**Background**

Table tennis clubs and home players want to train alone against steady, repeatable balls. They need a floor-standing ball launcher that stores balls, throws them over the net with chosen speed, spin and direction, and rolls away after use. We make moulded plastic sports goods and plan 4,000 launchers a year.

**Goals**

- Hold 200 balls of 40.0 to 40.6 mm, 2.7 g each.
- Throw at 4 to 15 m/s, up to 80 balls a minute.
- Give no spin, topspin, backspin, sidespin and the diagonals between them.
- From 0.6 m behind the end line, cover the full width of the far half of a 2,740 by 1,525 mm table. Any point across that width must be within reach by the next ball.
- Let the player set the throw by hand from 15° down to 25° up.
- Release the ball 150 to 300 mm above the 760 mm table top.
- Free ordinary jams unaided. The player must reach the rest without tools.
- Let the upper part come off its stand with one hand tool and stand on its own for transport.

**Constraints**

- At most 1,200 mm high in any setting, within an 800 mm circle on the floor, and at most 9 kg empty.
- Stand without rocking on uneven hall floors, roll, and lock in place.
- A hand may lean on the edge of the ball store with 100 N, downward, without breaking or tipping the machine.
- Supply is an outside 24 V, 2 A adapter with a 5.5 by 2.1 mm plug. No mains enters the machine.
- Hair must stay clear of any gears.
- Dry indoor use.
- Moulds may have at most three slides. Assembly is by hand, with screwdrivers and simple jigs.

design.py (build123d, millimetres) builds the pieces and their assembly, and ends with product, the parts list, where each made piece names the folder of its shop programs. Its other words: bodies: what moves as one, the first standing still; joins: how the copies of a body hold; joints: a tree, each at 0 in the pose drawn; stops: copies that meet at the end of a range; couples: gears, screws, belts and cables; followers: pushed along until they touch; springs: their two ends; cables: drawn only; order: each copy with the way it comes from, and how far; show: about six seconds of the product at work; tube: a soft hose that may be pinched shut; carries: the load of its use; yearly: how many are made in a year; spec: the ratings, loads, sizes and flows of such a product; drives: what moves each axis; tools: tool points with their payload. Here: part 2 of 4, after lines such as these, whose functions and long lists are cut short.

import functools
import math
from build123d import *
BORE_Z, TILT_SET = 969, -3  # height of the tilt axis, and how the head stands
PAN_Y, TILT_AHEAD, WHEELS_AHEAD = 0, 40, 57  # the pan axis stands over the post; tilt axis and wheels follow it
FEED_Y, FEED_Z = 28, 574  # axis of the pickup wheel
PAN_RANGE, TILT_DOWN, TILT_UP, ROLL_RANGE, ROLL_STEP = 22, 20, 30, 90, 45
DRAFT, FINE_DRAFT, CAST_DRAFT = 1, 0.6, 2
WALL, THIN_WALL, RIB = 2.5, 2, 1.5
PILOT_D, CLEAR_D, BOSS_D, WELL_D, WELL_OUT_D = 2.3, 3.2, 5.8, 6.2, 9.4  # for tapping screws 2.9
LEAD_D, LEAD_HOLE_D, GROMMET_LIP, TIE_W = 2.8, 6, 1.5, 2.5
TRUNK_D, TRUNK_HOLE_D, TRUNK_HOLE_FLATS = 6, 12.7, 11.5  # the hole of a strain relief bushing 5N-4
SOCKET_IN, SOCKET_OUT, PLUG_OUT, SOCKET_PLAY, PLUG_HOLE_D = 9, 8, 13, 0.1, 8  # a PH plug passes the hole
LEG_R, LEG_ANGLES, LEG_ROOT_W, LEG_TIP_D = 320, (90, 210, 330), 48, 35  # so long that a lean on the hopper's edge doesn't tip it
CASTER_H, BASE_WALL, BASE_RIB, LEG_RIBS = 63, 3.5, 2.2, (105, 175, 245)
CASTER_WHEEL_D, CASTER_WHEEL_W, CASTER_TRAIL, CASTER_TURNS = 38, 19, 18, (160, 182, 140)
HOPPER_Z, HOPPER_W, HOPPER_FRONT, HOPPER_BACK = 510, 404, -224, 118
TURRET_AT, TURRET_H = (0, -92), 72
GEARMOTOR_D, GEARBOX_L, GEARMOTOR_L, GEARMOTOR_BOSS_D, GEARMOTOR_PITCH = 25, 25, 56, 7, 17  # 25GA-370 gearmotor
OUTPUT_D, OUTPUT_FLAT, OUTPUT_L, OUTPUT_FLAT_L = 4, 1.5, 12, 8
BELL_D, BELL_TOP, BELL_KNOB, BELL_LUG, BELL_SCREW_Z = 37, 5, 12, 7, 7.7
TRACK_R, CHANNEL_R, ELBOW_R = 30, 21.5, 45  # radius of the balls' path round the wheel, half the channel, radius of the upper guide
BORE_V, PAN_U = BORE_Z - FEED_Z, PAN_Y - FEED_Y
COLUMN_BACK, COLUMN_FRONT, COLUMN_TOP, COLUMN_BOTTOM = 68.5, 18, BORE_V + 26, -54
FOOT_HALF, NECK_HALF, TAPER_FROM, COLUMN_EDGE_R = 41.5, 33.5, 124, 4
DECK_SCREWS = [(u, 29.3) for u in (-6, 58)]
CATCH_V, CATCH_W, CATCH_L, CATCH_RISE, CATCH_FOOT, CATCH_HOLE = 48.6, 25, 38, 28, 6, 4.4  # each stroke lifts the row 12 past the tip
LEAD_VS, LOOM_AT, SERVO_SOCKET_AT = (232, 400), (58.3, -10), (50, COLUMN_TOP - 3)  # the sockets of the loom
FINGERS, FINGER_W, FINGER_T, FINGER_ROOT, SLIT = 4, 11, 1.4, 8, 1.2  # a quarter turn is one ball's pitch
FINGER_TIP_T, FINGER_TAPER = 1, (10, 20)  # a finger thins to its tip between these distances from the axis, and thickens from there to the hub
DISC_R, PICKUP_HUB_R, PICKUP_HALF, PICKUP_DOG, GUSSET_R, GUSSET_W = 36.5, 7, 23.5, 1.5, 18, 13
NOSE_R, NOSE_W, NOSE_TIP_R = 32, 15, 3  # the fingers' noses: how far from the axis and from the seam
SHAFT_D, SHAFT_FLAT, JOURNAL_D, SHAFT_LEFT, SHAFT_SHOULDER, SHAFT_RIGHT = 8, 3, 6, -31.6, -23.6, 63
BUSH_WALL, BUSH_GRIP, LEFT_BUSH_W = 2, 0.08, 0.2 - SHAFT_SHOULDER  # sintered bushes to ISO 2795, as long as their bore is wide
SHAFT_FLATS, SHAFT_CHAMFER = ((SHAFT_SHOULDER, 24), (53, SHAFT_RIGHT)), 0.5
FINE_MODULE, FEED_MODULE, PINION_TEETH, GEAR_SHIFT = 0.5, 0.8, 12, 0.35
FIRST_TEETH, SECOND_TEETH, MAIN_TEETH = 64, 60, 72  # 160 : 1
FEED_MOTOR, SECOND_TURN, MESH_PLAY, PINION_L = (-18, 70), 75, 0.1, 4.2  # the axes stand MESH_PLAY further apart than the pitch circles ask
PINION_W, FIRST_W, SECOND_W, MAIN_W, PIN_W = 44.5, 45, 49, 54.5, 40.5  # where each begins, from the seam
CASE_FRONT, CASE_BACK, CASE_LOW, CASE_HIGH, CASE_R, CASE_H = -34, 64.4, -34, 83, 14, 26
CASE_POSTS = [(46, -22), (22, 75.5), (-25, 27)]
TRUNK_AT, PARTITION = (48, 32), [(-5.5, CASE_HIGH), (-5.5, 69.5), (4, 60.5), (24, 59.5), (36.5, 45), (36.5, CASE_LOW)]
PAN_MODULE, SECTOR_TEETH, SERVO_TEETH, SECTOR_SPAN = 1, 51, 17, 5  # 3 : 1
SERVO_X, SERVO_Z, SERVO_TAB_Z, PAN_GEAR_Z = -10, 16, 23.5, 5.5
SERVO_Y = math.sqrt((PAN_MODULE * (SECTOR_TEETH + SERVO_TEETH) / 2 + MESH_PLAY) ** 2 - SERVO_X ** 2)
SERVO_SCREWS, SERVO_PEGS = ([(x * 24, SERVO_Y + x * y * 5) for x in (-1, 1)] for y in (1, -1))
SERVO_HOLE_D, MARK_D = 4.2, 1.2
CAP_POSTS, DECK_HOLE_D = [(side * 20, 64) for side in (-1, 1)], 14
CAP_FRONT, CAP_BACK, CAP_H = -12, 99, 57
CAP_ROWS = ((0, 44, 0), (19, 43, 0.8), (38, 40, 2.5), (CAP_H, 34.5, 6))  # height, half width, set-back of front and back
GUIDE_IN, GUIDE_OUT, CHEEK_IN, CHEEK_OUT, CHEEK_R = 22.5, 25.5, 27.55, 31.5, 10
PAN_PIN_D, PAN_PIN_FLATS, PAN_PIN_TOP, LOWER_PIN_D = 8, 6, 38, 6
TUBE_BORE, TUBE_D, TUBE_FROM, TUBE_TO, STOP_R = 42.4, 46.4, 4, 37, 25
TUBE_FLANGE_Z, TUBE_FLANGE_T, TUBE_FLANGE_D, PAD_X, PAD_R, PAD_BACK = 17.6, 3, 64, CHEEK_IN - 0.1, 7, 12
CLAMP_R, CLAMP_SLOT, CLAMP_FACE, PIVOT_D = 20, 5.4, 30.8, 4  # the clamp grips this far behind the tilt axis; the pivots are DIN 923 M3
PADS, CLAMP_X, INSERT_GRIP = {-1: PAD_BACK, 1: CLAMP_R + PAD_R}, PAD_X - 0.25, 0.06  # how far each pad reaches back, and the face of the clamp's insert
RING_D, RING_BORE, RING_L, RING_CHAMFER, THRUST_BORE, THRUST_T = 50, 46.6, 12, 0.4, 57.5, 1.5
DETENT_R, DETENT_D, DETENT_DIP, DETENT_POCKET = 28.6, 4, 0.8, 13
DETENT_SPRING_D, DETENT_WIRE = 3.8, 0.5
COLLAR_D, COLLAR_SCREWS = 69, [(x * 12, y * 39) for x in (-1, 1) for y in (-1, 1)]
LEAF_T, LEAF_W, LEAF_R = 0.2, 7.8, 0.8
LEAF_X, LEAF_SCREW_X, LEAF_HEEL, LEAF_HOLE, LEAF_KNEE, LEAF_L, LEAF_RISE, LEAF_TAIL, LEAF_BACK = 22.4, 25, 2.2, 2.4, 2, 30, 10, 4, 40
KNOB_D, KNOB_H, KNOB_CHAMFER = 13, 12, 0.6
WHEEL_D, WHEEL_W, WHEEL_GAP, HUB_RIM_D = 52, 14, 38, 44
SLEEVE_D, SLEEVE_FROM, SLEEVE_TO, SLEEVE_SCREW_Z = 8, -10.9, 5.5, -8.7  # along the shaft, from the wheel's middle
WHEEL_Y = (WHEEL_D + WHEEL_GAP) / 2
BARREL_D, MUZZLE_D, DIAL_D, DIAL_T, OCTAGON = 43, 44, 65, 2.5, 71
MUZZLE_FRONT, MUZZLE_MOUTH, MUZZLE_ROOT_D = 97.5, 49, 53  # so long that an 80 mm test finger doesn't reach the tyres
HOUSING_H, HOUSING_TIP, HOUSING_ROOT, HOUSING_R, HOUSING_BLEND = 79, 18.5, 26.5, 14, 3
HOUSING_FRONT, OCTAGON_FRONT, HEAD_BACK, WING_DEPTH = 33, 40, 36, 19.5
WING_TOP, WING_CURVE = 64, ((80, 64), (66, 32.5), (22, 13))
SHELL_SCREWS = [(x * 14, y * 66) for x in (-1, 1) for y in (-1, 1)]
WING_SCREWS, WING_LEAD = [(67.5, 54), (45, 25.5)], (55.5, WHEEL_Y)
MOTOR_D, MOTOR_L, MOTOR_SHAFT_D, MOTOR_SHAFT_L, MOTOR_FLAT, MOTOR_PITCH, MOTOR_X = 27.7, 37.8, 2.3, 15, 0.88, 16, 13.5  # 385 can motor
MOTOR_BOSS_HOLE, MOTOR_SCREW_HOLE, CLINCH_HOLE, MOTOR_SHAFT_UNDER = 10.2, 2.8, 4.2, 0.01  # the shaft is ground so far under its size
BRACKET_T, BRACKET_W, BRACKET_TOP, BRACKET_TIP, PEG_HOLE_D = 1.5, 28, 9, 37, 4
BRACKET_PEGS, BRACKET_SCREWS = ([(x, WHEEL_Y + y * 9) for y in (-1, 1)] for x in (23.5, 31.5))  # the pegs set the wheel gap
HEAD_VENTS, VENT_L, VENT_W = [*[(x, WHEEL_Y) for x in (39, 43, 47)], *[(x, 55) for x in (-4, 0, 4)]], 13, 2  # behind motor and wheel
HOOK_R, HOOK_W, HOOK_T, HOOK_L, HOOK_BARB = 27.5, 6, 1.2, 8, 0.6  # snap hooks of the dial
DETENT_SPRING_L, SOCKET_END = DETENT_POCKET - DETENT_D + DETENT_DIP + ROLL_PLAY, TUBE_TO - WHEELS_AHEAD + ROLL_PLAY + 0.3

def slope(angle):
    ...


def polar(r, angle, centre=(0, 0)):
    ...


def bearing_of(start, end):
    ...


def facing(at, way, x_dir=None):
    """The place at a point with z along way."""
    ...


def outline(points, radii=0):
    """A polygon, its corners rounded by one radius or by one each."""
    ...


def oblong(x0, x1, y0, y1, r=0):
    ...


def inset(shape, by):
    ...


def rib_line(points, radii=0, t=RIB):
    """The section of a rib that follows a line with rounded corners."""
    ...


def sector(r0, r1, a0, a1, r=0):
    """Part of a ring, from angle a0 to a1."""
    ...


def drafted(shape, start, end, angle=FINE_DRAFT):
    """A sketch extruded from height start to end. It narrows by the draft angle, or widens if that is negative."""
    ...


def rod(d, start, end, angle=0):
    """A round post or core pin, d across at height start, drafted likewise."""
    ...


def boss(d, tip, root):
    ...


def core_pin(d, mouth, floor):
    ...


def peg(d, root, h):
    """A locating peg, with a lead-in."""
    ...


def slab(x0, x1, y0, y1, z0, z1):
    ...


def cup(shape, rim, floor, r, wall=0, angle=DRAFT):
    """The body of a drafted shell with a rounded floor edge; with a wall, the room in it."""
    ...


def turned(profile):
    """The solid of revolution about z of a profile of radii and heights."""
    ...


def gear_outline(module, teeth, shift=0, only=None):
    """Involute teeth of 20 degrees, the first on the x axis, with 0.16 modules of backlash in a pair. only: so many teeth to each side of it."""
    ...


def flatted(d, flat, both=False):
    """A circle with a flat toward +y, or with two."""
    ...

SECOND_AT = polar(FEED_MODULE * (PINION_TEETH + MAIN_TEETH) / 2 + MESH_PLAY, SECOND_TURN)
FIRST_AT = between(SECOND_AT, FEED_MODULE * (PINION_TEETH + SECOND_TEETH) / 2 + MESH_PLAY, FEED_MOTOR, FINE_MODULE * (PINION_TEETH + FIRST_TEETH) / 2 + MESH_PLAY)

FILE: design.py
def make_pickup_wheel():
    """One of the wheel's two like halves, from the seam outward: a disc with four sprung fingers, and a hub whose step clocks it to the other.
    Two noses push each ball, with up to 7 N. Where they land on a waiting ball, or the row is blocked, they spring 5 aside and ride over it.
    The fingers taper, so that they bend along their whole length and spare the slits' ends."""
    back, keyed, slit = CHANNEL_R + FINGER_T, PICKUP_HALF - 14, (FINGER_W + SLIT) / 2
    tip, (thick, thin) = CHANNEL_R + FINGER_TIP_T, FINGER_TAPER
    with BuildPart() as taper:
        with BuildSketch(Plane.XZ):
            add(outline([(thick, back), (thin, tip), (DISC_R + 1, tip), (DISC_R + 1, back)]))
        extrude(amount=slit, both=True)
    with BuildPart() as part:
        with BuildSketch(Plane.XY.offset(CHANNEL_R)):
            Circle(DISC_R)
        extrude(amount=FINGER_T)
        for w, half in ((back, thick), (PICKUP_HALF, PICKUP_HUB_R + 0.2)):
            with BuildSketch(Plane.XY.offset(w)):
                Rectangle(2 * half, 2 * half)
        loft(ruled=True)
        with BuildSketch(Plane.XY.offset(CHANNEL_R)), PolarLocations(0, FINGERS):
            add([rib_line([(FINGER_ROOT + SLIT / 2, y), (DISC_R + 1, y)], t=SLIT) for y in (-slit, slit)])
        extrude(amount=PICKUP_HALF - CHANNEL_R, mode=Mode.SUBTRACT)
        with PolarLocations(0, FINGERS):
            add(taper.part, mode=Mode.SUBTRACT)
        add([rod(2 * PICKUP_HUB_R, CHANNEL_R, -PICKUP_DOG, FINE_DRAFT), rod(2 * PICKUP_HUB_R, CHANNEL_R, PICKUP_HALF)])
        add(slab(-DISC_R, 0.1, -DISC_R, DISC_R, -PICKUP_DOG, PICKUP_DOG), mode=Mode.SUBTRACT)
        gusset = drafted(rib_line([(PICKUP_HUB_R - 1, 0), (GUSSET_R, 0)]), CHANNEL_R, GUSSET_W)
        with PolarLocations(0, FINGERS, 180 / FINGERS):  # these tie the blank quarters of the disc to the hub
            add(gusset & turned([(0, GUSSET_W), (PICKUP_HUB_R - 1, GUSSET_W), (GUSSET_R + 2, CHANNEL_R), (0, CHANNEL_R)]))
        nose = rod(2 * NOSE_TIP_R + 1.4, CHANNEL_R, NOSE_W, 3)
        with PolarLocations(NOSE_R, FINGERS):
            add(nose.fillet(NOSE_TIP_R, [nose.edges().sort_by(Axis.Z)[0]]))
            add(rod(4, back, NOSE_W + THIN_WALL, 3), mode=Mode.SUBTRACT)
        add(drafted(flatted(SHAFT_D + 0.04, SHAFT_FLAT + 0.02), PICKUP_HALF, keyed, -FINE_DRAFT), mode=Mode.SUBTRACT)
        add([boss(SHAFT_D + 0.4, keyed, -PICKUP_DOG), rod(SHAFT_D + 1.2, PICKUP_HALF, PICKUP_HALF - 0.5, 45)], mode=Mode.SUBTRACT)
    return part.part


def make_feed_shaft():
    """Flats drive the pickup wheel and take the main gear."""
    r, j, c = SHAFT_D / 2, JOURNAL_D / 2, SHAFT_CHAMFER
    with BuildPart() as part:
        add(turned([(0, SHAFT_LEFT), (j - c, SHAFT_LEFT), (j, SHAFT_LEFT + c), (j, SHAFT_SHOULDER), (r, SHAFT_SHOULDER),
                    (r, SHAFT_RIGHT - c), (r - c, SHAFT_RIGHT), (0, SHAFT_RIGHT)]))
        for start, end in SHAFT_FLATS:
            add(slab(-r, r, SHAFT_FLAT, r, start, end), mode=Mode.SUBTRACT)
    return part.part


def make_motor_pinion():
    with BuildPart() as part:
        extrude(gear_outline(FINE_MODULE, PINION_TEETH, GEAR_SHIFT), amount=PINION_L, dir=(0, 0, 1))
        add(drafted(flatted(MOTOR_SHAFT_D - 0.06, 0.85), 0, 5, 0), mode=Mode.SUBTRACT)
    return part.part


def transfer_gear(module, teeth, width, height):
    """A wheel with a pinion on it, running on a 3 mm pin; the wheel is thinned to a web."""
    with BuildPart() as part:
        extrude(gear_outline(module, teeth, -GEAR_SHIFT), amount=width, dir=(0, 0, 1))
        add(rod(module * teeth - 6, width, 2, 2) - rod(14, width, 2, -2), mode=Mode.SUBTRACT)
        extrude(gear_outline(FEED_MODULE, PINION_TEETH, GEAR_SHIFT), amount=height, dir=(0, 0, 1))
        add(boss(3.12, 0, height), mode=Mode.SUBTRACT)
    return part.part


def make_first_gear():
    return transfer_gear(FINE_MODULE, FIRST_TEETH, 3.2, MAIN_W - FIRST_W - 0.5)


def make_second_gear():
    return transfer_gear(FEED_MODULE, SECOND_TEETH, 4.5, MAIN_W + 6.5 - SECOND_W)


def make_main_gear():
    """Its hub reaches back to the right bush, and keeps that in its seat."""
    keyed, tip = SHAFT_FLATS[1][0] - MAIN_W, FOOT_HALF + 0.5 - MAIN_W
    with BuildPart() as part:
        extrude(gear_outline(FEED_MODULE, MAIN_TEETH, -GEAR_SHIFT), amount=6, dir=(0, 0, 1))
        add(rod(FEED_MODULE * MAIN_TEETH - 7, 6, 2.2, DRAFT), mode=Mode.SUBTRACT)
        add(boss(SHAFT_D + 5, SHAFT_RIGHT - MAIN_W + 2, 1))
        add(boss(SHAFT_D + 4.5, tip, 1))
        add(boss(SHAFT_D + 0.35, keyed, tip), mode=Mode.SUBTRACT)
        add(drafted(flatted(SHAFT_D + 0.02, SHAFT_FLAT + 0.01), SHAFT_RIGHT - MAIN_W + 0.2, keyed, -FINE_DRAFT), mode=Mode.SUBTRACT)
    return part.part


def case_body(wall=0):
    return cup(oblong(CASE_FRONT, CASE_BACK, CASE_LOW, CASE_HIGH, CASE_R), 0, CASE_H, 3, wall)


def make_gear_cover():
    """Keeps hair out of the gears, holds their pins' outer ends, and keeps the pinion on its shaft. A partition shuts the leads off from the gears."""
    roof = CASE_H - THIN_WALL
    with BuildPart() as part:
        add(case_body())
        add(case_body(THIN_WALL), mode=Mode.SUBTRACT)
        add(drafted(rib_line(PARTITION, 3, 1.2), 0, CASE_H, -FINE_DRAFT) & case_body(THIN_WALL / 2))
        for at, top in ((FIRST_AT, MAIN_W - 0.2), (SECOND_AT, MAIN_W + 6.8), (FEED_MOTOR, PINION_W + PINION_L + 0.4)):
            with Locations(at):
                add(boss(6, top - FOOT_HALF, roof))
                add(core_pin(3.25, top - FOOT_HALF, roof), mode=Mode.SUBTRACT)
        with Locations(*CASE_POSTS):
            Hole(CLEAR_D / 2)
        with Locations(TRUNK_AT):
            add(drafted(flatted(TRUNK_HOLE_D, TRUNK_HOLE_FLATS / 2, both=True), roof, CASE_H, 0), mode=Mode.SUBTRACT)
    return part.part


# The backs of the two leaves, from heel to tip: along the seat from the hole, and off it.
CATCH_LINE = [(1 - CATCH_FOOT, 0), (CATCH_FOOT, 0), polar(CATCH_L, CATCH_RISE, (CATCH_FOOT, 0))]
LEAF_BEND = (LEAF_SCREW_X - LEAF_X, -PAD_BACK - LEAF_KNEE)
LEAF_NOSE = polar(LEAF_L, LEAF_RISE - 90, LEAF_BEND)
SPRING_LINE = [(-LEAF_HEEL, 0), (LEAF_BEND[0], 0), LEAF_BEND, LEAF_NOSE, polar(LEAF_TAIL, LEAF_RISE - 90 - LEAF_BACK, LEAF_NOSE)]


def leaf_bends(line):
    return [round(bearing_of(corner, after) - bearing_of(before, corner)) for before, corner, after in zip(line, line[1:], line[2:])]


def leaf(line, hole):
    with BuildPart() as part:
        with BuildSketch(Plane.XZ):
            with BuildLine():
                FilletPolyline(*line, radius=[LEAF_R + LEAF_T * (angle > 0) for angle in leaf_bends(line)])
                offset(amount=LEAF_T, side=Side.LEFT)
            make_face()
        extrude(amount=LEAF_W / 2, both=True)
        add(rod(hole, 0, LEAF_T), mode=Mode.SUBTRACT)
    return part.part


def make_ball_catch():
    """A pawl in the column. A rising ball bends it aside with 0.7 N; the row then stands on its tip and loads it along its length.
    The two balls below it ride on the wheel, and go back with it when it reverses."""
    return leaf(CATCH_LINE, CATCH_HOLE)


def make_ball_spring():
    """Leans into the rear tube, and holds back the next ball until the row pushes it on. A ball of 40.6 bends it aside with 0.3 N, and leaves its tail 0.7 of room."""
    return leaf(SPRING_LINE, LEAF_HOLE)


def make_thumb_nut():
    """Straight-knurled, tapped M5 through."""
    r = KNOB_D / 2
    with BuildPart() as part:
        add(turned([(2.5, 0), (r, 0), (r, KNOB_H - KNOB_CHAMFER), (r - KNOB_CHAMFER, KNOB_H), (2.5, KNOB_H)]))
    return part.part


# ---------------------------------------------------------------- pan drive

def cap_plan(half=CAP_ROWS[0][1], back=0, wall=0):
    return oblong(wall - half, half - wall, CAP_FRONT + back + wall, CAP_BACK - back - wall, 8 - wall)


DECK_SCREW_SPOTS = [(side * w, u - PAN_U) for u, w in DECK_SCREWS for side in (-1, 1)]
CAP_SEAT = WALL + CAP_H - 3.4 - THIN_WALL


def make_pan_deck():
    """Roofs the column: upper bearing of the pivot guide, posts for the servo and for the cap. Two pegs locate the servo, and so the gears' mesh."""
    with BuildPart() as part:
        add(drafted(cap_plan(), 0, WALL, 0))
        chamfer(part.edges().group_by(Axis.Z)[0], 1.5)
        add(drafted(cap_plan(wall=THIN_WALL + 0.3) - cap_plan(wall=THIN_WALL + 1.8), WALL, WALL + 2.5, 3))
        add(boss(PAN_PIN_D + 4, PAN_GEAR_Z - 0.3, WALL))
        add(rod(PAN_PIN_D + 0.3, 0, PAN_GEAR_Z), mode=Mode.SUBTRACT)
        with Locations(*SERVO_SCREWS, *SERVO_PEGS):
            add(boss(BOSS_D, SERVO_TAB_Z, WALL))
        with Locations(*SERVO_SCREWS):
            add(core_pin(PILOT_D + 0.05, SERVO_TAB_Z, SERVO_TAB_Z - 10), mode=Mode.SUBTRACT)
            add(boss(PILOT_D + 0.3, SERVO_TAB_Z - 11.5, 0), mode=Mode.SUBTRACT)
        with Locations(*SERVO_PEGS):
            add(peg(SERVO_HOLE_D - 0.1, SERVO_TAB_Z, 3))
            add(boss(PILOT_D + 0.1, SERVO_TAB_Z - THIN_WALL, 0), mode=Mode.SUBTRACT)
        with Locations(*CAP_POSTS):
            add(boss(7.5, CAP_SEAT, WALL))
            add(boss(4.2, CAP_SEAT - 9, 0), mode=Mode.SUBTRACT)
            add(core_pin(PILOT_D, CAP_SEAT, CAP_SEAT - 10), mode=Mode.SUBTRACT)
        with Locations(*DECK_SCREW_SPOTS):
            Hole(CLEAR_D / 2)
        with Locations((0, SERVO_SOCKET_AT[0] - PAN_U)):
            Hole(DECK_HOLE_D / 2)
    return part.part


def cap_body(wall=0):
    with BuildPart() as part:
        for z, half, back in CAP_ROWS:
            with BuildSketch(Plane.XY.offset(min(z, CAP_H - wall))):
                add(cap_plan(half + (0.3 * wall if z == CAP_H else 0), back, wall))
        loft()
        fillet(part.faces().sort_by(Axis.Z)[-1].edges(), 4 - wall)
    return part.part


def make_pan_cap():
    """The domed cover over the servo."""
    seat = CAP_SEAT - WALL
    with BuildPart() as part:
        add(cap_body())
        add(cap_body(THIN_WALL), mode=Mode.SUBTRACT)
        with Locations(*CAP_POSTS):
            add(boss(WELL_OUT_D, seat, CAP_H - 1))
            add(boss(WELL_D, seat + THIN_WALL, CAP_H), mode=Mode.SUBTRACT)
            Hole(CLEAR_D / 2)
    return part.part


SECTOR_TURN = bearing_of((0, 0), (SERVO_X, SERVO_Y))


def make_pan_sector():
    """Keyed by two flats on the pivot guide's upper pin. Its teeth are bevelled for the pinion to drop in, and a dimple marks the middle one."""
    socket, pitch = PAN_PIN_TOP - (COLUMN_TOP - BORE_V) - PAN_GEAR_Z, PAN_MODULE * SECTOR_TEETH / 2
    with BuildPart() as part:
        extrude(gear_outline(PAN_MODULE, SECTOR_TEETH, only=SECTOR_SPAN).rotate(Axis.Z, SECTOR_TURN), amount=5, dir=(0, 0, 1))
        add(turned([(pitch - 1, 5), (pitch + 2, 5), (pitch + 2, 3.8)]), mode=Mode.SUBTRACT)
        add(Pos(polar(pitch - 2.2, SECTOR_TURN)) * rod(MARK_D, 5, 4.6), mode=Mode.SUBTRACT)
        add(drafted(sector(8, pitch - 3.5, SECTOR_TURN - 25, SECTOR_TURN + 25, 1), 5, THIN_WALL, 0), mode=Mode.SUBTRACT)
        add(boss(PAN_PIN_D + 4, socket + THIN_WALL, 0))
        add(drafted(flatted(PAN_PIN_D + 0.06, PAN_PIN_FLATS / 2 + 0.03, both=True), 0, socket, 0), mode=Mode.SUBTRACT)
        Hole(CLEAR_D / 2)
    return part.part


def servo_spline():
    """The 25-tooth output spline of a standard servo."""
    return outline([polar(2.95 if k % 2 else 2.7, k * 360 / 50) for k in range(50)])


def make_pan_pinion():
    """Goes on the centred servo with its dimple toward the sector's; the controller trims what is left of a spline's pitch."""
    with BuildPart() as part:
        extrude(gear_outline(PAN_MODULE, SERVO_TEETH), amount=6, dir=(0, 0, 1))
        add(boss(10, 8.5, 6))
        add(Pos(polar(6.2, -180 / SERVO_TEETH)) * rod(MARK_D, 6, 5.6), mode=Mode.SUBTRACT)
        add(drafted(servo_spline(), 5.5, 8.5, 0), mode=Mode.SUBTRACT)
        with Locations(Rot(180, 0, 0)):
            CounterBoreHole(CLEAR_D / 2, 3.8, 3.5)
    return part.part


# ---------------------------------------------------------------- tilt and roll; z points along the bore

def tilt_stop(angle):
    """How far a bar of the pivot guide reaches, so that a rib of the rear tube meets it at this tilt."""
    return TILT_AHEAD + TUBE_FROM * math.cos(math.radians(angle)) - STOP_R * math.sin(math.radians(angle))


def guide_side_core(side):
    """The pivot hole of a cheek, and on the right the clamp's slot and the face that its washer runs on."""
    place = facing((0, 0, TILT_AHEAD), (side, 0, 0), (0, 0, -1))
    with BuildSketch(mode=Mode.PRIVATE) as slot:
        SlotArc(CenterArc((0, 0), CLAMP_R, -TILT_UP - 1, TILT_UP + TILT_DOWN + 2, mode=Mode.PRIVATE), CLAMP_SLOT)
    clamp = [drafted(slot.sketch, CHEEK_IN - 2, CLAMP_FACE, 0), drafted(inset(slot.sketch, -3), CLAMP_FACE, 50, 0)]
    return [place * core for core in [rod(PIVOT_D + 0.15, CHEEK_IN - 2, 50), *clamp * (side > 0)]]


def guide_top_core():
    return [facing((0, PAN_PIN_TOP, 0), (0, 1, 0)) * boss(PILOT_D - 0.2, -13, 20)]


def make_pivot_guide():
    """A short square duct that pans on two pins; its cheeks carry the tilt pivots, and the right one the slot of the tilt clamp."""
    tip, root = TILT_AHEAD + CHEEK_R, CHEEK_IN - TILT_AHEAD * slope(FINE_DRAFT)
    with BuildPart() as part:
        add(drafted(oblong(-CHEEK_OUT, CHEEK_OUT, -GUIDE_OUT, GUIDE_OUT, 4), 0, tip))
        add(drafted(oblong(-root, root, -GUIDE_IN, GUIDE_IN, 1.5), 0, tip, -FINE_DRAFT), mode=Mode.SUBTRACT)
        for side, back in PADS.items():
            add(drafted(oblong(*sorted((side * CHANNEL_R, side * CHEEK_OUT - side)), -1.2, 1.2), 0, TILT_AHEAD - back - 4))  # keeps the ball in the middle
        with BuildSketch(Plane.YZ):
            top, bottom = tilt_stop(TILT_UP), tilt_stop(TILT_DOWN)
            add(outline([(-30, 0), (30, 0), (30, top), (GUIDE_IN - 1, top), (7.5, tip), (-7.5, tip), (1 - GUIDE_IN, bottom), (-30, bottom)], [0, 0, 0, 0, 9, 9, 0, 0]))
        extrude(amount=40, both=True, mode=Mode.INTERSECT)
        for side in (-1, 1):
            with BuildPart(mode=Mode.ADD):
                add(drafted(oblong(-24, 24, *sorted((side * GUIDE_IN, side * GUIDE_OUT))), 0, -7))
                with BuildSketch(Plane.XZ):
                    add(outline([(-24, 0), (0, -7.2), (24, 0)], [0, 10, 0]))
                extrude(amount=40, both=True, mode=Mode.INTERSECT)
            with Locations(facing((0, 0, 0), (0, side, 0), (1, 0, 0))):
                add(rod(11, GUIDE_OUT - 1, COLUMN_TOP - BORE_V - (0.4 if side > 0 else 0)))
                add(rod(PAN_PIN_D, GUIDE_OUT, COLUMN_TOP - BORE_V + PAN_GEAR_Z) if side > 0 else rod(LOWER_PIN_D, GUIDE_OUT, GUIDE_OUT + 4))
            add(guide_side_core(side), mode=Mode.SUBTRACT)
        with Locations(facing((0, 0, 0), (0, 1, 0), (1, 0, 0))):
            add(drafted(flatted(PAN_PIN_D, PAN_PIN_FLATS / 2, both=True), GUIDE_OUT, PAN_PIN_TOP, 0))
        add(guide_top_core(), mode=Mode.SUBTRACT)
    return part.part


def tube_side_core(side):
    """The holes for the inserts of a pivot and of the clamp."""
    return [facing((0, 0, z), (side, 0, 0)) * rod(d, CHANNEL_R - 1, 50) for z, d in [(0, 4 - INSERT_GRIP), (-CLAMP_R, 6 - INSERT_GRIP)][:1 + (side > 0)]]


def leaf_slot():
    """Lets the ball spring's nose and tail swing out through the tube's wall."""
    return drafted(oblong(-TUBE_D / 2 - 1, 1.5 - TUBE_BORE / 2, -LEAF_W / 2 - 0.3, LEAF_W / 2 + 0.3), TUBE_FLANGE_Z + TUBE_FLANGE_T, TUBE_TO, -FINE_DRAFT)


def make_rear_tube():
    """Hangs between the cheeks by two pads; the right one reaches back to the clamp, and the left one carries the ball spring in a channel.
    The head rolls on its front end, against a flange with the detent's notches and the stop lug."""
    face, bore, half = TUBE_FLANGE_Z + TUBE_FLANGE_T, TUBE_BORE / 2, LEAF_W / 2 + 0.1
    with BuildPart() as part:
        add(rod(TUBE_D + 0.8, TUBE_FLANGE_Z, TUBE_FROM, FINE_DRAFT))
        add(rod(TUBE_D, face, TUBE_TO, FINE_DRAFT))
        add(rod(TUBE_FLANGE_D, TUBE_FLANGE_Z, face))
        add(drafted(sector(TUBE_FLANGE_D / 2 - 1, COLLAR_D / 2, 175, 185), TUBE_FLANGE_Z, face, 0))
        for side, back in PADS.items():
            pad = drafted(oblong(*sorted((side * (bore - 0.5), side * (PAD_X + TUBE_FLANGE_Z * slope(FINE_DRAFT)))), -PAD_R, PAD_R), TUBE_FLANGE_Z, -back)
            add(pad.fillet(PAD_R - 1 if side > 0 else 2, pad.edges().group_by(Axis.Z)[0].sort_by(SortBy.LENGTH)[:2]))
            add(drafted(oblong(-4, 4, *sorted((side * bore, side * STOP_R))), TUBE_FROM, TUBE_FLANGE_Z, -FINE_DRAFT))
        add(boss(TUBE_BORE, TUBE_TO, -PADS[1]), mode=Mode.SUBTRACT)
        add([drafted(oblong((face - LEAF_KNEE) * slope(FINE_DRAFT) - LEAF_X, 0, 0.1 - half, half - 0.1), face, -PAD_BACK, -FINE_DRAFT), leaf_slot()], mode=Mode.SUBTRACT)
        with BuildSketch(Plane.XZ):  # clears the bend of the spring's heel
            add(outline([(-LEAF_X - LEAF_R, -PAD_BACK), (-bore, -PAD_BACK), (-bore, LEAF_X + LEAF_R - bore - PAD_BACK)]))
        extrude(amount=half + 0.2, both=True, mode=Mode.SUBTRACT)
        add(Pos(-LEAF_SCREW_X, 0) * core_pin(1.8, -PAD_BACK, 7.5 - PAD_BACK), mode=Mode.SUBTRACT)
        with PolarLocations(DETENT_R, 2 * ROLL_RANGE // ROLL_STEP + 1, -ROLL_RANGE, 2 * ROLL_RANGE, endpoint=True):
            add(turned([(0, face - DETENT_DIP - 0.31), (1.92, face), (0, face)]), mode=Mode.SUBTRACT)
        add([*tube_side_core(-1), *tube_side_core(1)], mode=Mode.SUBTRACT)
    return part.part


def make_roll_ring():
    with BuildPart() as part:
        with BuildSketch():
            Circle(RING_D / 2)
            Circle(RING_BORE / 2, mode=Mode.SUBTRACT)
        extrude(amount=RING_L)
        chamfer(part.edges().group_by(Axis.Z)[-1], RING_CHAMFER)
    return part.part


def make_thrust_ring():
    with BuildPart() as part:
        with BuildSketch():
            Circle(TUBE_FLANGE_D / 2)
            Circle(THRUST_BORE / 2, mode=Mode.SUBTRACT)
        extrude(amount=THRUST_T)
    return part.part


COLLAR_H = WHEELS_AHEAD - HEAD_BACK - TUBE_FLANGE_Z + THRUST_T + WALL


def make_collar():
    """Holds the head on the rear tube's flange. The ends of its half rim stop the roll."""
    with BuildPart() as part:
        with BuildSketch():
            Circle(COLLAR_D / 2)
            RectangleRounded(2 * COLLAR_SCREWS[-1][0] + 9, 2 * COLLAR_SCREWS[-1][1] + 9, 4.5)
            Circle(THRUST_BORE / 2, mode=Mode.SUBTRACT)
        extrude(amount=WALL)
        add(drafted(sector(TUBE_FLANGE_D / 2 + 0.25, COLLAR_D / 2, 5 - ROLL_RANGE, ROLL_RANGE - 5), WALL, COLLAR_H, DRAFT))
        add(drafted(sector(TUBE_FLANGE_D / 2 + 0.25, COLLAR_D / 2, ROLL_RANGE - 5, 365 - ROLL_RANGE), WALL, WALL + THRUST_T - 0.2, 0))
        with Locations(*COLLAR_SCREWS):
            add(rod(BOSS_D + 0.8, WALL, COLLAR_H, 1.5))
            add(boss(CLEAR_D, 0, COLLAR_H), mode=Mode.SUBTRACT)
    return part.part


def make_detent_spring():
    with BuildPart() as part:
        with BuildSketch():
            Circle(DETENT_SPRING_D / 2)
            Circle(DETENT_SPRING_D / 2 - DETENT_WIRE, mode=Mode.SUBTRACT)
        extrude(amount=DETENT_SPRING_L)
    return part.part


# ---------------------------------------------------------------- head

def octagon():
    with BuildSketch() as sketch:
        RegularPolygon(OCTAGON / 2, 8, major_radius=False, rotation=22.5)
        fillet(sketch.vertices(), 9)
    return sketch.sketch


def housing_plan(wall=0):
    tip, root, h = HOUSING_TIP - wall, HOUSING_ROOT - wall, HOUSING_H - wall
    return outline([(root, 0), (tip, h), (-tip, h), (-root, 0), (-tip, -h), (tip, -h)])


def wing_plan():
    """The upper wing, with its root inside the wheel housing."""
    with BuildSketch() as sketch:
        with BuildLine():
            ThreePointArc(*WING_CURVE)
            Polyline(WING_CURVE[-1], (8, WHEEL_Y - 15), (8, WING_TOP), WING_CURVE[0])
        make_face()
        fillet(sketch.vertices(), 6)
    return sketch.sketch


def both_ends(shape):
    """A shape of the head's upper half, and its twin half a turn on."""
    return [shape, Rot(0, 0, 180) * shape]


@functools.cache
def head_body(way, wall=0):
    """The front (way 1) or rear (way -1) shell as a solid: octagon and wheel housings, and behind the seam the wings; with a wall, the room in it."""
    housing = drafted(housing_plan(wall), 0, way * ((HOUSING_FRONT if way > 0 else HEAD_BACK) - wall), DRAFT)
    ends = [e for e in housing.edges() if abs(e.center().X) < 1e-6 and abs(e.center().Z) > 1]
    housing = housing.fillet(HOUSING_R - wall, ends)
    housing = housing.fillet(2.6 - wall, [e for e in housing.edges() if abs(e.center().X) > 1 and abs(e.center().Z) > 1 and abs(e.center().Y) > 1])
    with BuildPart() as part:
        add(housing)
        add(cup(octagon(), 0, way * ((OCTAGON_FRONT if way > 0 else HEAD_BACK)), 2.6, wall))
        if way < 0:
            add(both_ends(cup(wing_plan(), 0, -WING_DEPTH, 3, wall)))
    return part.part


def wheel_windows(way):
    return drafted(oblong(-WHEEL_W / 2 - 1.5, WHEEL_W / 2 + 1.5, -26, 26), 0, way * 18, DRAFT)


def motor_windows():
    return both_ends(drafted(oblong(HOUSING_TIP - 5, OCTAGON / 2, WHEEL_Y - 15, WHEEL_Y + 15), 0, 15, DRAFT))


def shell_bosses(d, way):
    """The bosses of the screws that close the head; each runs out into the housing's side wall."""
    with BuildSketch() as sketch:
        for x, y in SHELL_SCREWS:
            add(rib_line([(x, y), (2 * x, y)], t=d))
        add(housing_plan(THIN_WALL - 0.4), mode=Mode.INTERSECT)
    return drafted(sketch.sketch, 0, way * HEAD_BACK, -FINE_DRAFT) & head_body(way, THIN_WALL / 2)


def barrel():
    """The bore ahead of the wheels widens toward the mouth, so that a ball with spin leaves it untouched."""
    step = MUZZLE_MOUTH / 2 - (MUZZLE_FRONT - OCTAGON_FRONT) * slope(FINE_DRAFT)
    return turned([(0, 0), (BARREL_D / 2, 0), (MUZZLE_D / 2, OCTAGON_FRONT), (step, OCTAGON_FRONT), (MUZZLE_MOUTH / 2, MUZZLE_FRONT), (0, MUZZLE_FRONT)])


def housing_blend():
    """The hollow between the muzzle and the fronts of the wheel housings."""
    with BuildPart() as part:
        add([slab(-OCTAGON, OCTAGON, -OCTAGON, OCTAGON, HOUSING_FRONT - 1, HOUSING_FRONT), drafted(octagon(), 0, OCTAGON_FRONT, DRAFT)])
        fillet(part.faces().filter_by(Plane.XY).sort_by(Axis.Z)[-2].inner_wires()[0].edges(), HOUSING_BLEND)
        add(drafted(housing_plan(3.4), HOUSING_FRONT - 0.5, HOUSING_FRONT + HOUSING_BLEND, DRAFT), mode=Mode.INTERSECT)
        add(rod(OCTAGON + 4 * HOUSING_BLEND, 0, OCTAGON_FRONT), mode=Mode.INTERSECT)
    return part.part

def make_front_shell():
    """Muzzle, front barrel and the front of both wheel housings."""
    ledge = HOOK_R + HOOK_T + 0.05
    with BuildPart() as part:
        add([head_body(1), housing_blend()])
        add(head_body(1, THIN_WALL), mode=Mode.SUBTRACT)
        add(boss(BARREL_D + 3.2, 0, OCTAGON_FRONT - 1))
        add(rod(MUZZLE_ROOT_D, OCTAGON_FRONT - 0.5, MUZZLE_FRONT, FINE_DRAFT))
        add(barrel(), mode=Mode.SUBTRACT)
        add(wheel_windows(1), mode=Mode.SUBTRACT)
        add(motor_windows(), mode=Mode.SUBTRACT)
        add(shell_bosses(BOSS_D, 1))
        with Locations(*SHELL_SCREWS):
            add(core_pin(PILOT_D, 0, 16), mode=Mode.SUBTRACT)
        add(both_ends(drafted(oblong(ledge + 0.1, ledge + 1.5, -HOOK_W / 2 - 1, HOOK_W / 2 + 1), OCTAGON_FRONT - HOOK_L, OCTAGON_FRONT - 1, -FINE_DRAFT)))  # the hooks catch under these
        add(both_ends(slab(HOOK_R - 1.6, ledge + 0.1, -HOOK_W / 2 - 0.2, HOOK_W / 2 + 0.2, OCTAGON_FRONT - THIN_WALL, OCTAGON_FRONT)), mode=Mode.SUBTRACT)
    return part.part


def make_rear_shell():
    """Carries the motors in the backs of the wings, the socket for the rear tube, and the detent. Each wheel draws air along its motor, in by the wing's vents and out by its housing's."""
    back, socket = -HEAD_BACK, SOCKET_END
    journal = TUBE_D / 2 - (TUBE_TO - TUBE_FLANGE_Z - TUBE_FLANGE_T) * slope(FINE_DRAFT) + 0.1  # the tube's end runs in it, which keeps the two bores in line
    wing_wells = [*WING_SCREWS, *[(-x, -y) for x, y in WING_SCREWS]]
    with BuildPart() as inside:
        add(boss(BARREL_D + 4, 0, socket))
        add(turned([(0, back), (RING_D / 2 + 2.2, back), (RING_D / 2 + 2, back + RING_L + 0.6), (TUBE_D / 2 + 1, socket + 2), (0, socket + 2)]))
        add(drafted(rib_line([(DETENT_R, 0), (OCTAGON / 2, 0)], t=DETENT_D + 3), back + DETENT_POCKET + 1.5, back, -FINE_DRAFT))
        with Locations(*COLLAR_SCREWS):
            add(boss(BOSS_D, back + 11, back))
        with Locations(*wing_wells):
            add(boss(WELL_OUT_D, 0, back))
        add(both_ends(drafted(rib_line([WING_SCREWS[1], polar(8, -62, WING_SCREWS[1])], t=WELL_OUT_D - 1), 0, back, -FINE_DRAFT)))  # ties a well to the wing's edge
    with BuildPart() as part:
        add(head_body(-1))
        add(head_body(-1, THIN_WALL), mode=Mode.SUBTRACT)
        add(inside.part & head_body(-1, THIN_WALL / 2))
        add(shell_bosses(WELL_OUT_D, -1))
        add(turned([(0, 0), (TUBE_BORE / 2 + 0.25, 0), (TUBE_BORE / 2, socket), (journal, socket), (journal + 0.05, back + RING_L),
                    (RING_D / 2 + 0.15, back + RING_L), (RING_D / 2 + 0.27, back), (0, back)]), mode=Mode.SUBTRACT)
        add(wheel_windows(-1), mode=Mode.SUBTRACT)
        with Locations((DETENT_R, 0)):
            add(boss(DETENT_D + 0.1, back + DETENT_POCKET, back), mode=Mode.SUBTRACT)
        with Locations(*COLLAR_SCREWS):
            add(core_pin(PILOT_D, back, back + 11), mode=Mode.SUBTRACT)
        with Locations(*SHELL_SCREWS, *wing_wells):
            add(boss(WELL_D, -WALL, back), mode=Mode.SUBTRACT)
            Hole(CLEAR_D / 2)
        with BuildSketch(mode=Mode.PRIVATE) as holes:
            with Locations(*BRACKET_SCREWS):
                Circle(CLEAR_D / 2 + 0.1)
            with Locations(WING_LEAD):
                Circle(LEAD_HOLE_D / 2)
            with Locations(*HEAD_VENTS):
                SlotOverall(VENT_L, VENT_W, rotation=90)
        add(both_ends(drafted(holes.sketch, back, THIN_WALL - WING_DEPTH, 0)), mode=Mode.SUBTRACT)
        for at in BRACKET_PEGS:
            add(both_ends(Pos(at) * peg(PEG_HOLE_D - 0.15, THIN_WALL - WING_DEPTH, BRACKET_T + 0.8)))
    return part.part


def wing_body(wall=0):
    return cup(wing_plan(), 0, WING_DEPTH, 3, wall)


def wing_root(gap=0.15):
    """The front shell's flank, where a wing cover meets it."""
    with BuildSketch() as shell:
        add([inset(octagon(), -gap), housing_plan(-gap)])
    return drafted(shell.sketch, 0, WING_DEPTH + 1, DRAFT)


def make_wing_cover():
    """The front of a wing, over its motor."""
    with BuildPart() as part:
        add(wing_body())
        add(wing_body(THIN_WALL), mode=Mode.SUBTRACT)
        add(wing_root(), mode=Mode.SUBTRACT)
        with Locations(*WING_SCREWS):
            add(boss(BOSS_D, 0, WING_DEPTH - 1))
            add(core_pin(PILOT_D, 0, WING_DEPTH - THIN_WALL), mode=Mode.SUBTRACT)
    return part.part


def make_dial_ring():
    """The spin dial, with a tick every 45 degrees; it slips over the muzzle, and two hooks snap it on the shell."""
    r, catch, bore = HOOK_R + HOOK_T, -HOOK_L - 0.2, MUZZLE_ROOT_D / 2 + 0.2
    with BuildPart() as part:
        add(turned([(bore, 0), (DIAL_D / 2, 0), (DIAL_D / 2, DIAL_T - 1.2), (DIAL_D / 2 - 1.2, DIAL_T), (bore, DIAL_T)]))
        with BuildSketch(Plane.XY.offset(DIAL_T)):
            with PolarLocations((bore + DIAL_D / 2) / 2, 360 // ROLL_STEP):
                Rectangle(3.2, 1.2)
        extrude(amount=-0.4, mode=Mode.SUBTRACT)
        with BuildSketch(Plane.XZ):
            add(outline([(HOOK_R, 0), (r, 0), (r, catch), (r + HOOK_BARB, catch), (r + HOOK_BARB, catch - 0.5), (r - 0.2, catch - 2.5), (HOOK_R + 0.2, catch - 2.5)]))
            mirror(about=Plane.YZ)
        extrude(amount=HOOK_W / 2, both=True)
    return part.part


def make_motor_bracket():
    """An angle: the motor's face screws hold it to one leg, and the other sits on two pegs and carries two clinch nuts. It stands as in the head's upper half, the motor's axis along x."""
    x, z = MOTOR_X - BRACKET_T, THIN_WALL - WING_DEPTH
    with BuildPart() as part:
        with BuildSketch(Plane.XZ):
            with BuildLine():
                FilletPolyline((x, BRACKET_TOP), (x, z), (BRACKET_TIP, z), radius=2 * BRACKET_T)
                offset(amount=BRACKET_T, side=Side.LEFT)
            make_face()
        extrude(amount=BRACKET_W / 2, both=True)
        with BuildSketch(Plane.YZ):
            Circle(MOTOR_BOSS_HOLE / 2)
            with GridLocations(MOTOR_PITCH, 0, 2, 1):
                Circle(MOTOR_SCREW_HOLE / 2)
        extrude(amount=MOTOR_X, mode=Mode.SUBTRACT)
        for spots, d in ((BRACKET_SCREWS, CLINCH_HOLE), (BRACKET_PEGS, PEG_HOLE_D)):
            with Locations(*[(x, y - WHEEL_Y) for x, y in spots]):
                Hole(d / 2)
    return part.part


def make_wheel_sleeve():
    """Knurled outside for the hub. It slides on the motor's shaft, and an M3 set screw beside the wheel holds it on the flat, so that a worn wheel comes off."""
    with BuildPart() as part:
        with BuildSketch(Plane.XY.offset(SLEEVE_FROM)):
            Circle(SLEEVE_D / 2)
            Circle(MOTOR_SHAFT_D / 2, mode=Mode.SUBTRACT)
        extrude(amount=SLEEVE_TO - SLEEVE_FROM)
        chamfer(part.edges().group_by(Axis.Z)[0], 0.3)
        add(facing((0, 0, SLEEVE_SCREW_Z), (0, 1, 0)) * rod(3, -SLEEVE_D, SLEEVE_D), mode=Mode.SUBTRACT)
    return part.part


def make_wheel_hub():
    """Rim, web and boss, moulded over the sleeve; a bead round the rim keys the tyre."""
    r, w, inner = HUB_RIM_D / 2, WHEEL_W / 2, SLEEVE_D / 2
    half = [(inner, 5), (inner + 1.8, 5), (inner + 2, 1), (r - 2.2, 1), (r - 1.9, w), (r - 0.1, w), (r, 1), (r + 1, 1)]
    with BuildPart() as part:
        add(turned([*half, *[(x, -z) for x, z in half[::-1]]]))
    return part.part


def make_tyre():
    with BuildPart() as part:
        with BuildSketch():
            Circle(WHEEL_D / 2)
        extrude(amount=WHEEL_W / 2, both=True)
        fillet(part.edges().filter_by(GeomType.CIRCLE), 1.5)
        add([make_wheel_hub(), rod(HUB_RIM_D - 2, -WHEEL_W, WHEEL_W)], mode=Mode.SUBTRACT)
    return part.part


# ---------------------------------------------------------------- bought parts, to their catalogue sizes

def hexagon(flats, start, end):
    return drafted(outline([polar(flats / math.sqrt(3), 60 * k) for k in range(6)]), start, end, 0)


@functools.cache
def pan_screw(d, length, head_d, head_h, point):
    with BuildPart() as part:
        add(turned([(0, -length), (d / 2 - point / 2, -length), (d / 2, point - length), (d / 2, 0), (head_d / 2, 0), (head_d / 2, 0.55 * head_h), (0.32 * head_d, head_h), (0, head_h)]))
        with BuildSketch(Plane.XY.offset(head_h)):
            Rectangle(0.5 * head_d, 0.12 * head_d)
            Rectangle(0.12 * head_d, 0.5 * head_d)
        extrude(amount=-head_h / 2, mode=Mode.SUBTRACT)
    return part.part


def make_tapping_screw(d, length):
    return pan_screw(d, length, round(1.9 * d, 1), round(0.83 * d, 1), 0.8 * d)


def make_machine_screw(d, length):
    return pan_screw(d, length, *{2.5: (5, 2.1), 3: (5.6, 2.4)}[d], 0.4)


def make_socket_screw(d, length, head_d, head_h, key, crown=None):
    with BuildPart() as part:
        add(turned([(0, -length), (d / 2 - 0.6, -length), (d / 2, 0.6 - length), (d / 2, 0), (head_d / 2, 0), (head_d / 2, head_h * (0.3 if crown else 0.9)),
                    ((crown or 0.9 * head_d) / 2, head_h), (0, head_h)]))
        add(hexagon(key, head_h / 2, head_h), mode=Mode.SUBTRACT)
    return part.part


def make_set_screw(d, length):
    with BuildPart() as part:
        add(turned([(0, -length), (0.38 * d, -length), (d / 2, 0.12 * d - length), (d / 2, 0), (0, 0)]))
        add(hexagon(d / 2, 0, -0.4 * d), mode=Mode.SUBTRACT)
    return part.part


def make_pivot_screw():
    """A slotted shoulder screw; the origin is the shoulder that it seats on."""
    with BuildPart() as part:
        add(turned([(0, -4.5), (1.2, -4.5), (1.5, -4.2), (1.5, 0), (PIVOT_D / 2, 0), (PIVOT_D / 2, 4), (3.5, 4), (3.5, 5.4), (3.1, 5.8), (0, 5.8)]))
        add(slab(-4, 4, -0.4, 0.4, 4.9, 6), mode=Mode.SUBTRACT)
    return part.part


def make_nut(d, flats, h):
    with BuildPart() as part:
        add(hexagon(flats, 0, h))
        Hole(d / 2)
    return part.part


def make_ring(bore, d, start, end):
    """A washer or a threaded insert."""
    return turned([(bore / 2, start), (d / 2, start), (d / 2, end), (bore / 2, end)])


def make_clinch_nut():
    return turned([(1.5, -0.9), (CLINCH_HOLE / 2, -0.9), (CLINCH_HOLE / 2, 0), (3.15, 0), (3.15, 1.5), (1.5, 1.5)])


def make_cable_tie():
    """Drawn tight round a lead behind its grommet, against a pull."""
    with BuildPart() as part:
        add([make_ring(LEAD_D, LEAD_D + 2, 0, TIE_W), slab(LEAD_D / 2 + 0.5, LEAD_D / 2 + 4, -2, 2, 0, TIE_W)])
    return part.part


def make_relief_bushing():
    """Grips the trunk against pull and twist, and snaps into the gear cover."""
    r, bore = TRUNK_HOLE_D / 2 - 0.03, TRUNK_D / 2
    with BuildPart() as part:
        add(turned([(bore, -7), (r - 0.7, -7), (r + 0.5, -THIN_WALL - 0.1), (r, -THIN_WALL - 0.1), (r, 0), (bore, 0)]))
        add(drafted(flatted(2 * TRUNK_HOLE_D, TRUNK_HOLE_FLATS / 2 - 0.03, both=True), 0, -7, 0), mode=Mode.INTERSECT)
        add(make_ring(TRUNK_D, 14, 0, 4))
    return part.part


def make_bush(shaft):
    with BuildPart() as part:
        add(make_ring(shaft + 0.04, shaft + 2 * BUSH_WALL, 0, shaft))
        chamfer(part.edges().filter_by(GeomType.CIRCLE), 0.3)
    return part.part


def make_ball(d):
    with BuildPart() as part:
        Sphere(d / 2)
    return part.part


def make_thumb_screw():
    return turned([(0, -6), (1.5, -6), (1.5, 0), (3, 0), (3, 5), (5.6, 5), (6, 5.4), (6, 7.1), (5.6, 7.5), (0, 7.5)])


def make_grommet(wall):
    r, lip, bore = LEAD_HOLE_D / 2, LEAD_HOLE_D / 2 + 1, LEAD_D / 2 + 0.1
    return turned([(bore, -wall - GROMMET_LIP), (r - 0.3, -wall - GROMMET_LIP), (lip - 0.3, -wall), (r, -wall), (r, 0), (lip + 0.3, 0), (lip, GROMMET_LIP), (bore, GROMMET_LIP)])


CASTER_RIVETS, CASTER_AXLE, FORK_IN, FORK_OUT = ((25, 43), (40, 43.5)), (CASTER_TRAIL, CASTER_WHEEL_D / 2), CASTER_WHEEL_W / 2 + 0.6, CASTER_WHEEL_W / 2 + 2.6


def make_caster_stem():
    return turned([(0, 42), (8, 42), (8, 45.95), (5, 45.95), (5, 55), (17, 55), (15.5, 57), (13, 57), (13, CASTER_H), (5, CASTER_H), (5, CASTER_H + 15), (0, CASTER_H + 15)])


def make_caster_race():
    return turned([(5, 51.05), (17, 51.05), (18.5, 52.5), (18.5, 54), (17.5, 55), (5, 55)])


def make_caster_fork():
    """With its brake pedal; the wheel trails toward +x."""
    side = [(-16, 49), (-16, 44), (12, 16), (19, 11.5), (24.5, 16), (25, 35), (46, 38), (52, 42), (68, 41), (68, 45), (52, 47), (46, 50), (16, 49)]
    with BuildPart() as part:
        with BuildSketch(Plane.XZ):
            add(outline(side, [0, 0, 5, 5, 5, 3, 2, 2, 1, 1, 2, 2, 0]))
        extrude(amount=FORK_OUT, both=True)
        add(slab(-20, 46, -FORK_IN, FORK_IN, 0, 46), mode=Mode.SUBTRACT)
        add(rod(35, 46, 51))
        add(rod(10.1, 40, 52), mode=Mode.SUBTRACT)
        with BuildSketch(Plane.XZ):
            with Locations(CASTER_AXLE):
                Circle(3)
            with Locations(*CASTER_RIVETS):
                Circle(1.5)
        extrude(amount=20, both=True, mode=Mode.SUBTRACT)
    return part.part


def make_caster_rivet(d, head_d):
    half = [(d / 2, FORK_OUT), (head_d / 2, FORK_OUT), (head_d / 2, FORK_OUT + 0.8), (head_d / 4, FORK_OUT + 2), (0, FORK_OUT + 2)]
    return turned([*half, *[(r, -z) for r, z in half[::-1]]])


def make_caster_hub():
    w = CASTER_WHEEL_W / 2
    half = [(3.05, w + 0.5), (6, w + 0.5), (6, w - 3), (10.5, w - 3), (10.5, w), (14, w)]
    return turned([*half, *[(r, -z) for r, z in half[::-1]]])


def make_caster_tread():
    with BuildPart() as part:
        add(make_ring(28, CASTER_WHEEL_D, -CASTER_WHEEL_W / 2, CASTER_WHEEL_W / 2))
        fillet(part.edges().filter_by(GeomType.CIRCLE).sort_by(SortBy.RADIUS)[-2:], 3.5)
    return part.part


MOTOR_SOCKET = (0, -10, -42)


def make_motor():
    """The can, its face at z = 0, with a keyed two-pole socket on the brush cap."""
    r = MOTOR_D / 2
    with BuildPart() as part:
        add(turned([(0, -MOTOR_L - 2.5), (5, -MOTOR_L - 2.5), (5, -MOTOR_L), (r, -MOTOR_L), (r, -1), (r - 1, 0), (5, 0), (5, 2.3), (0, 2.3)]))
        add(slab(-3.7, 3.7, MOTOR_SOCKET[1], -3, MOTOR_SOCKET[2] - 2.3, -MOTOR_L))
        add(rod(MOTOR_SHAFT_D + 0.04, 3, 1 - MOTOR_L), mode=Mode.SUBTRACT)
        add(rod(20, -6, 5 - MOTOR_L), mode=Mode.SUBTRACT)
        with GridLocations(MOTOR_PITCH, 0, 2, 1):
            add(rod(2.5, 0, -4), mode=Mode.SUBTRACT)
    return part.part


def make_rotor(flat_from):
    with BuildPart() as part:
        add([rod(MOTOR_SHAFT_D - MOTOR_SHAFT_UNDER, 1.05 - MOTOR_L, MOTOR_SHAFT_L), rod(19, -6.05, 5.05 - MOTOR_L)])
        add(slab(-2, 2, MOTOR_FLAT, 2, flat_from, MOTOR_SHAFT_L), mode=Mode.SUBTRACT)
    return part.part


GEARMOTOR_SOCKET = (11.5, 0, -GEARMOTOR_L - 2.5)


def make_gearmotor():
    """The case, its face at z = 0, with a keyed two-pole socket on the brush cap."""
    r, boss_r = GEARMOTOR_D / 2, GEARMOTOR_BOSS_D / 2
    with BuildPart() as part:
        add(turned([(0, -GEARMOTOR_L), (r - 0.3, -GEARMOTOR_L), (r - 0.3, -GEARBOX_L), (r, -GEARBOX_L), (r, 0), (boss_r, 0), (boss_r, WALL), (0, WALL)]))
        add(slab(4, GEARMOTOR_SOCKET[0], -3, 3, GEARMOTOR_SOCKET[2] - 2.3, -GEARMOTOR_L))
        add([rod(OUTPUT_D + 0.04, 3, -6), rod(9.1, -5.95, -8.05)], mode=Mode.SUBTRACT)
        with GridLocations(GEARMOTOR_PITCH, 0, 2, 1):
            add(rod(3, 0, -5), mode=Mode.SUBTRACT)
    return part.part


def make_gearmotor_output():
    with BuildPart() as part:
        add([rod(OUTPUT_D, -6, OUTPUT_L), rod(9, -6, -8)])
        add(slab(-3, 3, OUTPUT_FLAT, 3, OUTPUT_L - OUTPUT_FLAT_L, OUTPUT_L), mode=Mode.SUBTRACT)
    return part.part


def make_servo():
    """Standard size, 40.5 x 20, output downward; the origin is the middle of the case's face."""
    tab = SERVO_TAB_Z - SERVO_Z
    with BuildPart() as part:
        add([drafted(oblong(-20.25, 20.25, -10, 10, 1.5), 0, 36.5, 0), drafted(oblong(-27.5, 27.5, -9.5, 9.5, 1.5), tab, tab + 2.5, 0)])
        with Locations((SERVO_X, 0)):
            add(rod(13, 0, -1.8))
            add([rod(5.96, -2, 4), rod(9.1, 3.95, 6.05)], mode=Mode.SUBTRACT)
        with Locations(*[(x, y - SERVO_Y) for x, y in SERVO_SCREWS + SERVO_PEGS]):
            Hole(SERVO_HOLE_D / 2)
    return part.part


def make_servo_output():
    with BuildPart() as part:
        add([drafted(servo_spline(), -5, -2, 0), rod(5.9, -2, 4), rod(9, 4, 6)])
        add(rod(3, -5, 1), mode=Mode.SUBTRACT)
    return part.part


def make_ball_sensor():
    with BuildPart() as part:
        add([slab(-6.4, 3.5, -4, 14, -2.8, 4), slab(-8.3, -6.4, 6, 14, -2.8, 2.8)])
        Hole(CLEAR_D / 2)
    return part.part


def make_panel_socket(size):
    """A keyed housing with the panel's face at z = 0: ears before the panel, barbs behind it, and a ramp for the plug's latch."""
    x, y = size[0] / 2, size[1] / 2
    with BuildPart() as part:
        add([slab(-x, x, -y, y, -SOCKET_IN, SOCKET_OUT), slab(-x, x, -y - 3, y + 3, 0, 1.2)])
        with BuildSketch(Plane.YZ):
            add(outline([(-y, -6), (y, -6), (y + 0.7, -WALL - 0.1), (-y - 0.7, -WALL - 0.1)]))
        extrude(amount=x / 2, both=True)
        with BuildSketch(Plane.XZ):
            add(outline([(-x, 4), (-x - 0.6, 4), (-x, 6)]))
        extrude(amount=1.2, both=True)
        add(slab(0.8 - x, x - 0.8, 0.8 - y, y - 0.8, -1, SOCKET_OUT), mode=Mode.SUBTRACT)
    return part.part


def make_latch_plug(size):
    """Stands as in its socket."""
    x, y = size[0] / 2, size[1] / 2
    with BuildPart() as part:
        add([slab(0.85 - x, x - 0.85, 0.85 - y, y - 0.85, -0.8, SOCKET_OUT), slab(-x, x, -y, y, SOCKET_OUT, PLUG_OUT)])
        with BuildSketch(Plane.XZ):
            add(outline([(-x, PLUG_OUT), (-x - 1.5, PLUG_OUT), (-x - 1.5, 2), (-x - 0.7, 2), (-x - 0.05, 3.95), (-x - 0.7, 3.95), (-x - 0.7, PLUG_OUT - 1.5), (-x, PLUG_OUT - 1.5)]))
        extrude(amount=1.7, both=True)
    return part.part


def make_rocker_switch():
    with BuildPart() as part:
        add([slab(-10.5, 10.5, -7.5, 7.5, 0, 2), slab(-9.5, 9.5, -6.35, 6.35, -11, 0), slab(-3.9, 3.9, -2.4, 2.4, -17.1, -11)])
        with BuildSketch(Plane.XZ):
            add(outline([(-8.3, 2), (8.3, 2), (8.3, 5), (-8.3, 3)]))
        extrude(amount=5, both=True)
    return part.part


def make_jack():
    return turned([(0, -13), (3.25, -13), (3.25, -8), (4, -8), (4, 0), (5, 0), (5, 2), (2.8, 2), (2.8, -7), (1, -7), (1, 0), (0, 0)])


def make_trunk_socket():
    return turned([(0, -13), (5.5, -13), (5.5, -8), (8, -8), (8, 0), (9.5, 0), (9.5, 2), (8, 2), (8, 8), (6.3, 8), (6.3, 0), (0, 0)])


def make_trunk_plug():
    return turned([(0, 0), (6.2, 0), (6.2, 8), (8, 8), (8, 3), (9.2, 3), (9.2, 13), (7.5, 13), (7.5, 26), (5, 30), (5, 36), (0, 36)])


# ---------------------------------------------------------------- places

UP, DOWN, LEFT, RIGHT, FORE, AFT = (0, 0, 1), (0, 0, -1), (-1, 0, 0), (1, 0, 0), (0, -1, 0), (0, 1, 0)
OVER = Rot(180, 0, 0)
HOPPER, DECK = Pos(0, 0, HOPPER_Z), Pos(0, PAN_Y, FEED_Z + COLUMN_TOP)
COLUMN = facing((0, FEED_Y, FEED_Z), RIGHT, AFT)
FRONT = facing((0, FEED_Y + COLUMN_FRONT, FEED_Z), FORE, RIGHT)
GUIDE = facing((0, PAN_Y, BORE_Z), FORE, RIGHT)
TUBE = GUIDE * Pos(0, 0, TILT_AHEAD) * Rot(-TILT_SET, 0, 0)
HEAD = TUBE * Pos(0, 0, WHEELS_AHEAD)
HALVES = [HEAD, HEAD * Rot(0, 0, 180)]  # upper, lower
MOTORS = [half * facing((MOTOR_X, WHEEL_Y, 0), LEFT, AFT) * Rot(0, 0, 180) for half in HALVES]
WHEELS = [motor * Pos(0, 0, MOTOR_X) for motor in MOTORS]
FEED_MOTOR_PLACE = COLUMN * Pos(*FEED_MOTOR, FOOT_HALF - WALL)
TURRET = HOPPER * Pos(*TURRET_AT, TURRET_H)
GEARMOTOR = TURRET * Pos(0, 0, -WALL)
BELL_SCREW, CLAMP = TURRET * facing((0, 0, BELL_SCREW_Z), AFT), TUBE * facing((0, 0, -CLAMP_R), RIGHT)
PIVOTS, LEAF_SEAT = [TUBE * facing((side * PAD_X, 0, 0), (side, 0, 0)) for side in (1, -1)], TUBE * facing((-LEAF_SCREW_X, 0, -PAD_BACK), DOWN, RIGHT)
CASTERS = [Pos(polar(LEG_R, leg)) * Rot(0, 0, turn) for leg, turn in zip(LEG_ANGLES, CASTER_TURNS)]
AXLES = [caster * facing((CASTER_AXLE[0], 0, CASTER_AXLE[1]), AFT) for caster in CASTERS]
DETENT = HEAD * Pos(DETENT_R, 0, TUBE_FLANGE_Z + TUBE_FLANGE_T - WHEELS_AHEAD + DETENT_D / 2 - DETENT_DIP)
COLLAR = HEAD * Pos(0, 0, -HEAD_BACK - COLLAR_H)
TRUNK_INLET, WING_INLETS = COLUMN * Pos(*TRUNK_AT, FOOT_HALF + CASE_H), [half * Pos(*WING_LEAD, -WING_DEPTH) * OVER for half in HALVES]
LOOM_INLET, SERVO_OUTLET = COLUMN * Pos(*LOOM_AT, FOOT_HALF), COLUMN * facing((*SERVO_SOCKET_AT, 0), (0, 1, 0), (1, 0, 0))
LEAD_OUTLETS = [COLUMN * facing((COLUMN_BACK, v, 0), (1, 0, 0), (0, 0, 1)) for v in LEAD_VS]


def behind(grommet, wall):
    return grommet * Pos(0, 0, -wall - GROMMET_LIP - TIE_W)


def meshed(turn, teeth, at, other_teeth, other_at):
    """How a gear stands that meshes with one standing at turn."""
    line = bearing_of(at, other_at)
    return line + 180 + 180 / other_teeth - (turn - line) * teeth / other_teeth


SECOND_SET = meshed(0, MAIN_TEETH, (0, 0), PINION_TEETH, SECOND_AT)
FIRST_SET = meshed(SECOND_SET, SECOND_TEETH, SECOND_AT, PINION_TEETH, FIRST_AT)
ROTOR_SET = meshed(FIRST_SET, FIRST_TEETH, FIRST_AT, PINION_TEETH, FEED_MOTOR)
SERVO_SHAFT = DECK * Pos(SERVO_X, SERVO_Y) * Rot(0, 0, meshed(SECTOR_TURN, SECTOR_TEETH, (0, 0), SERVO_TEETH, (SERVO_X, SERVO_Y)))
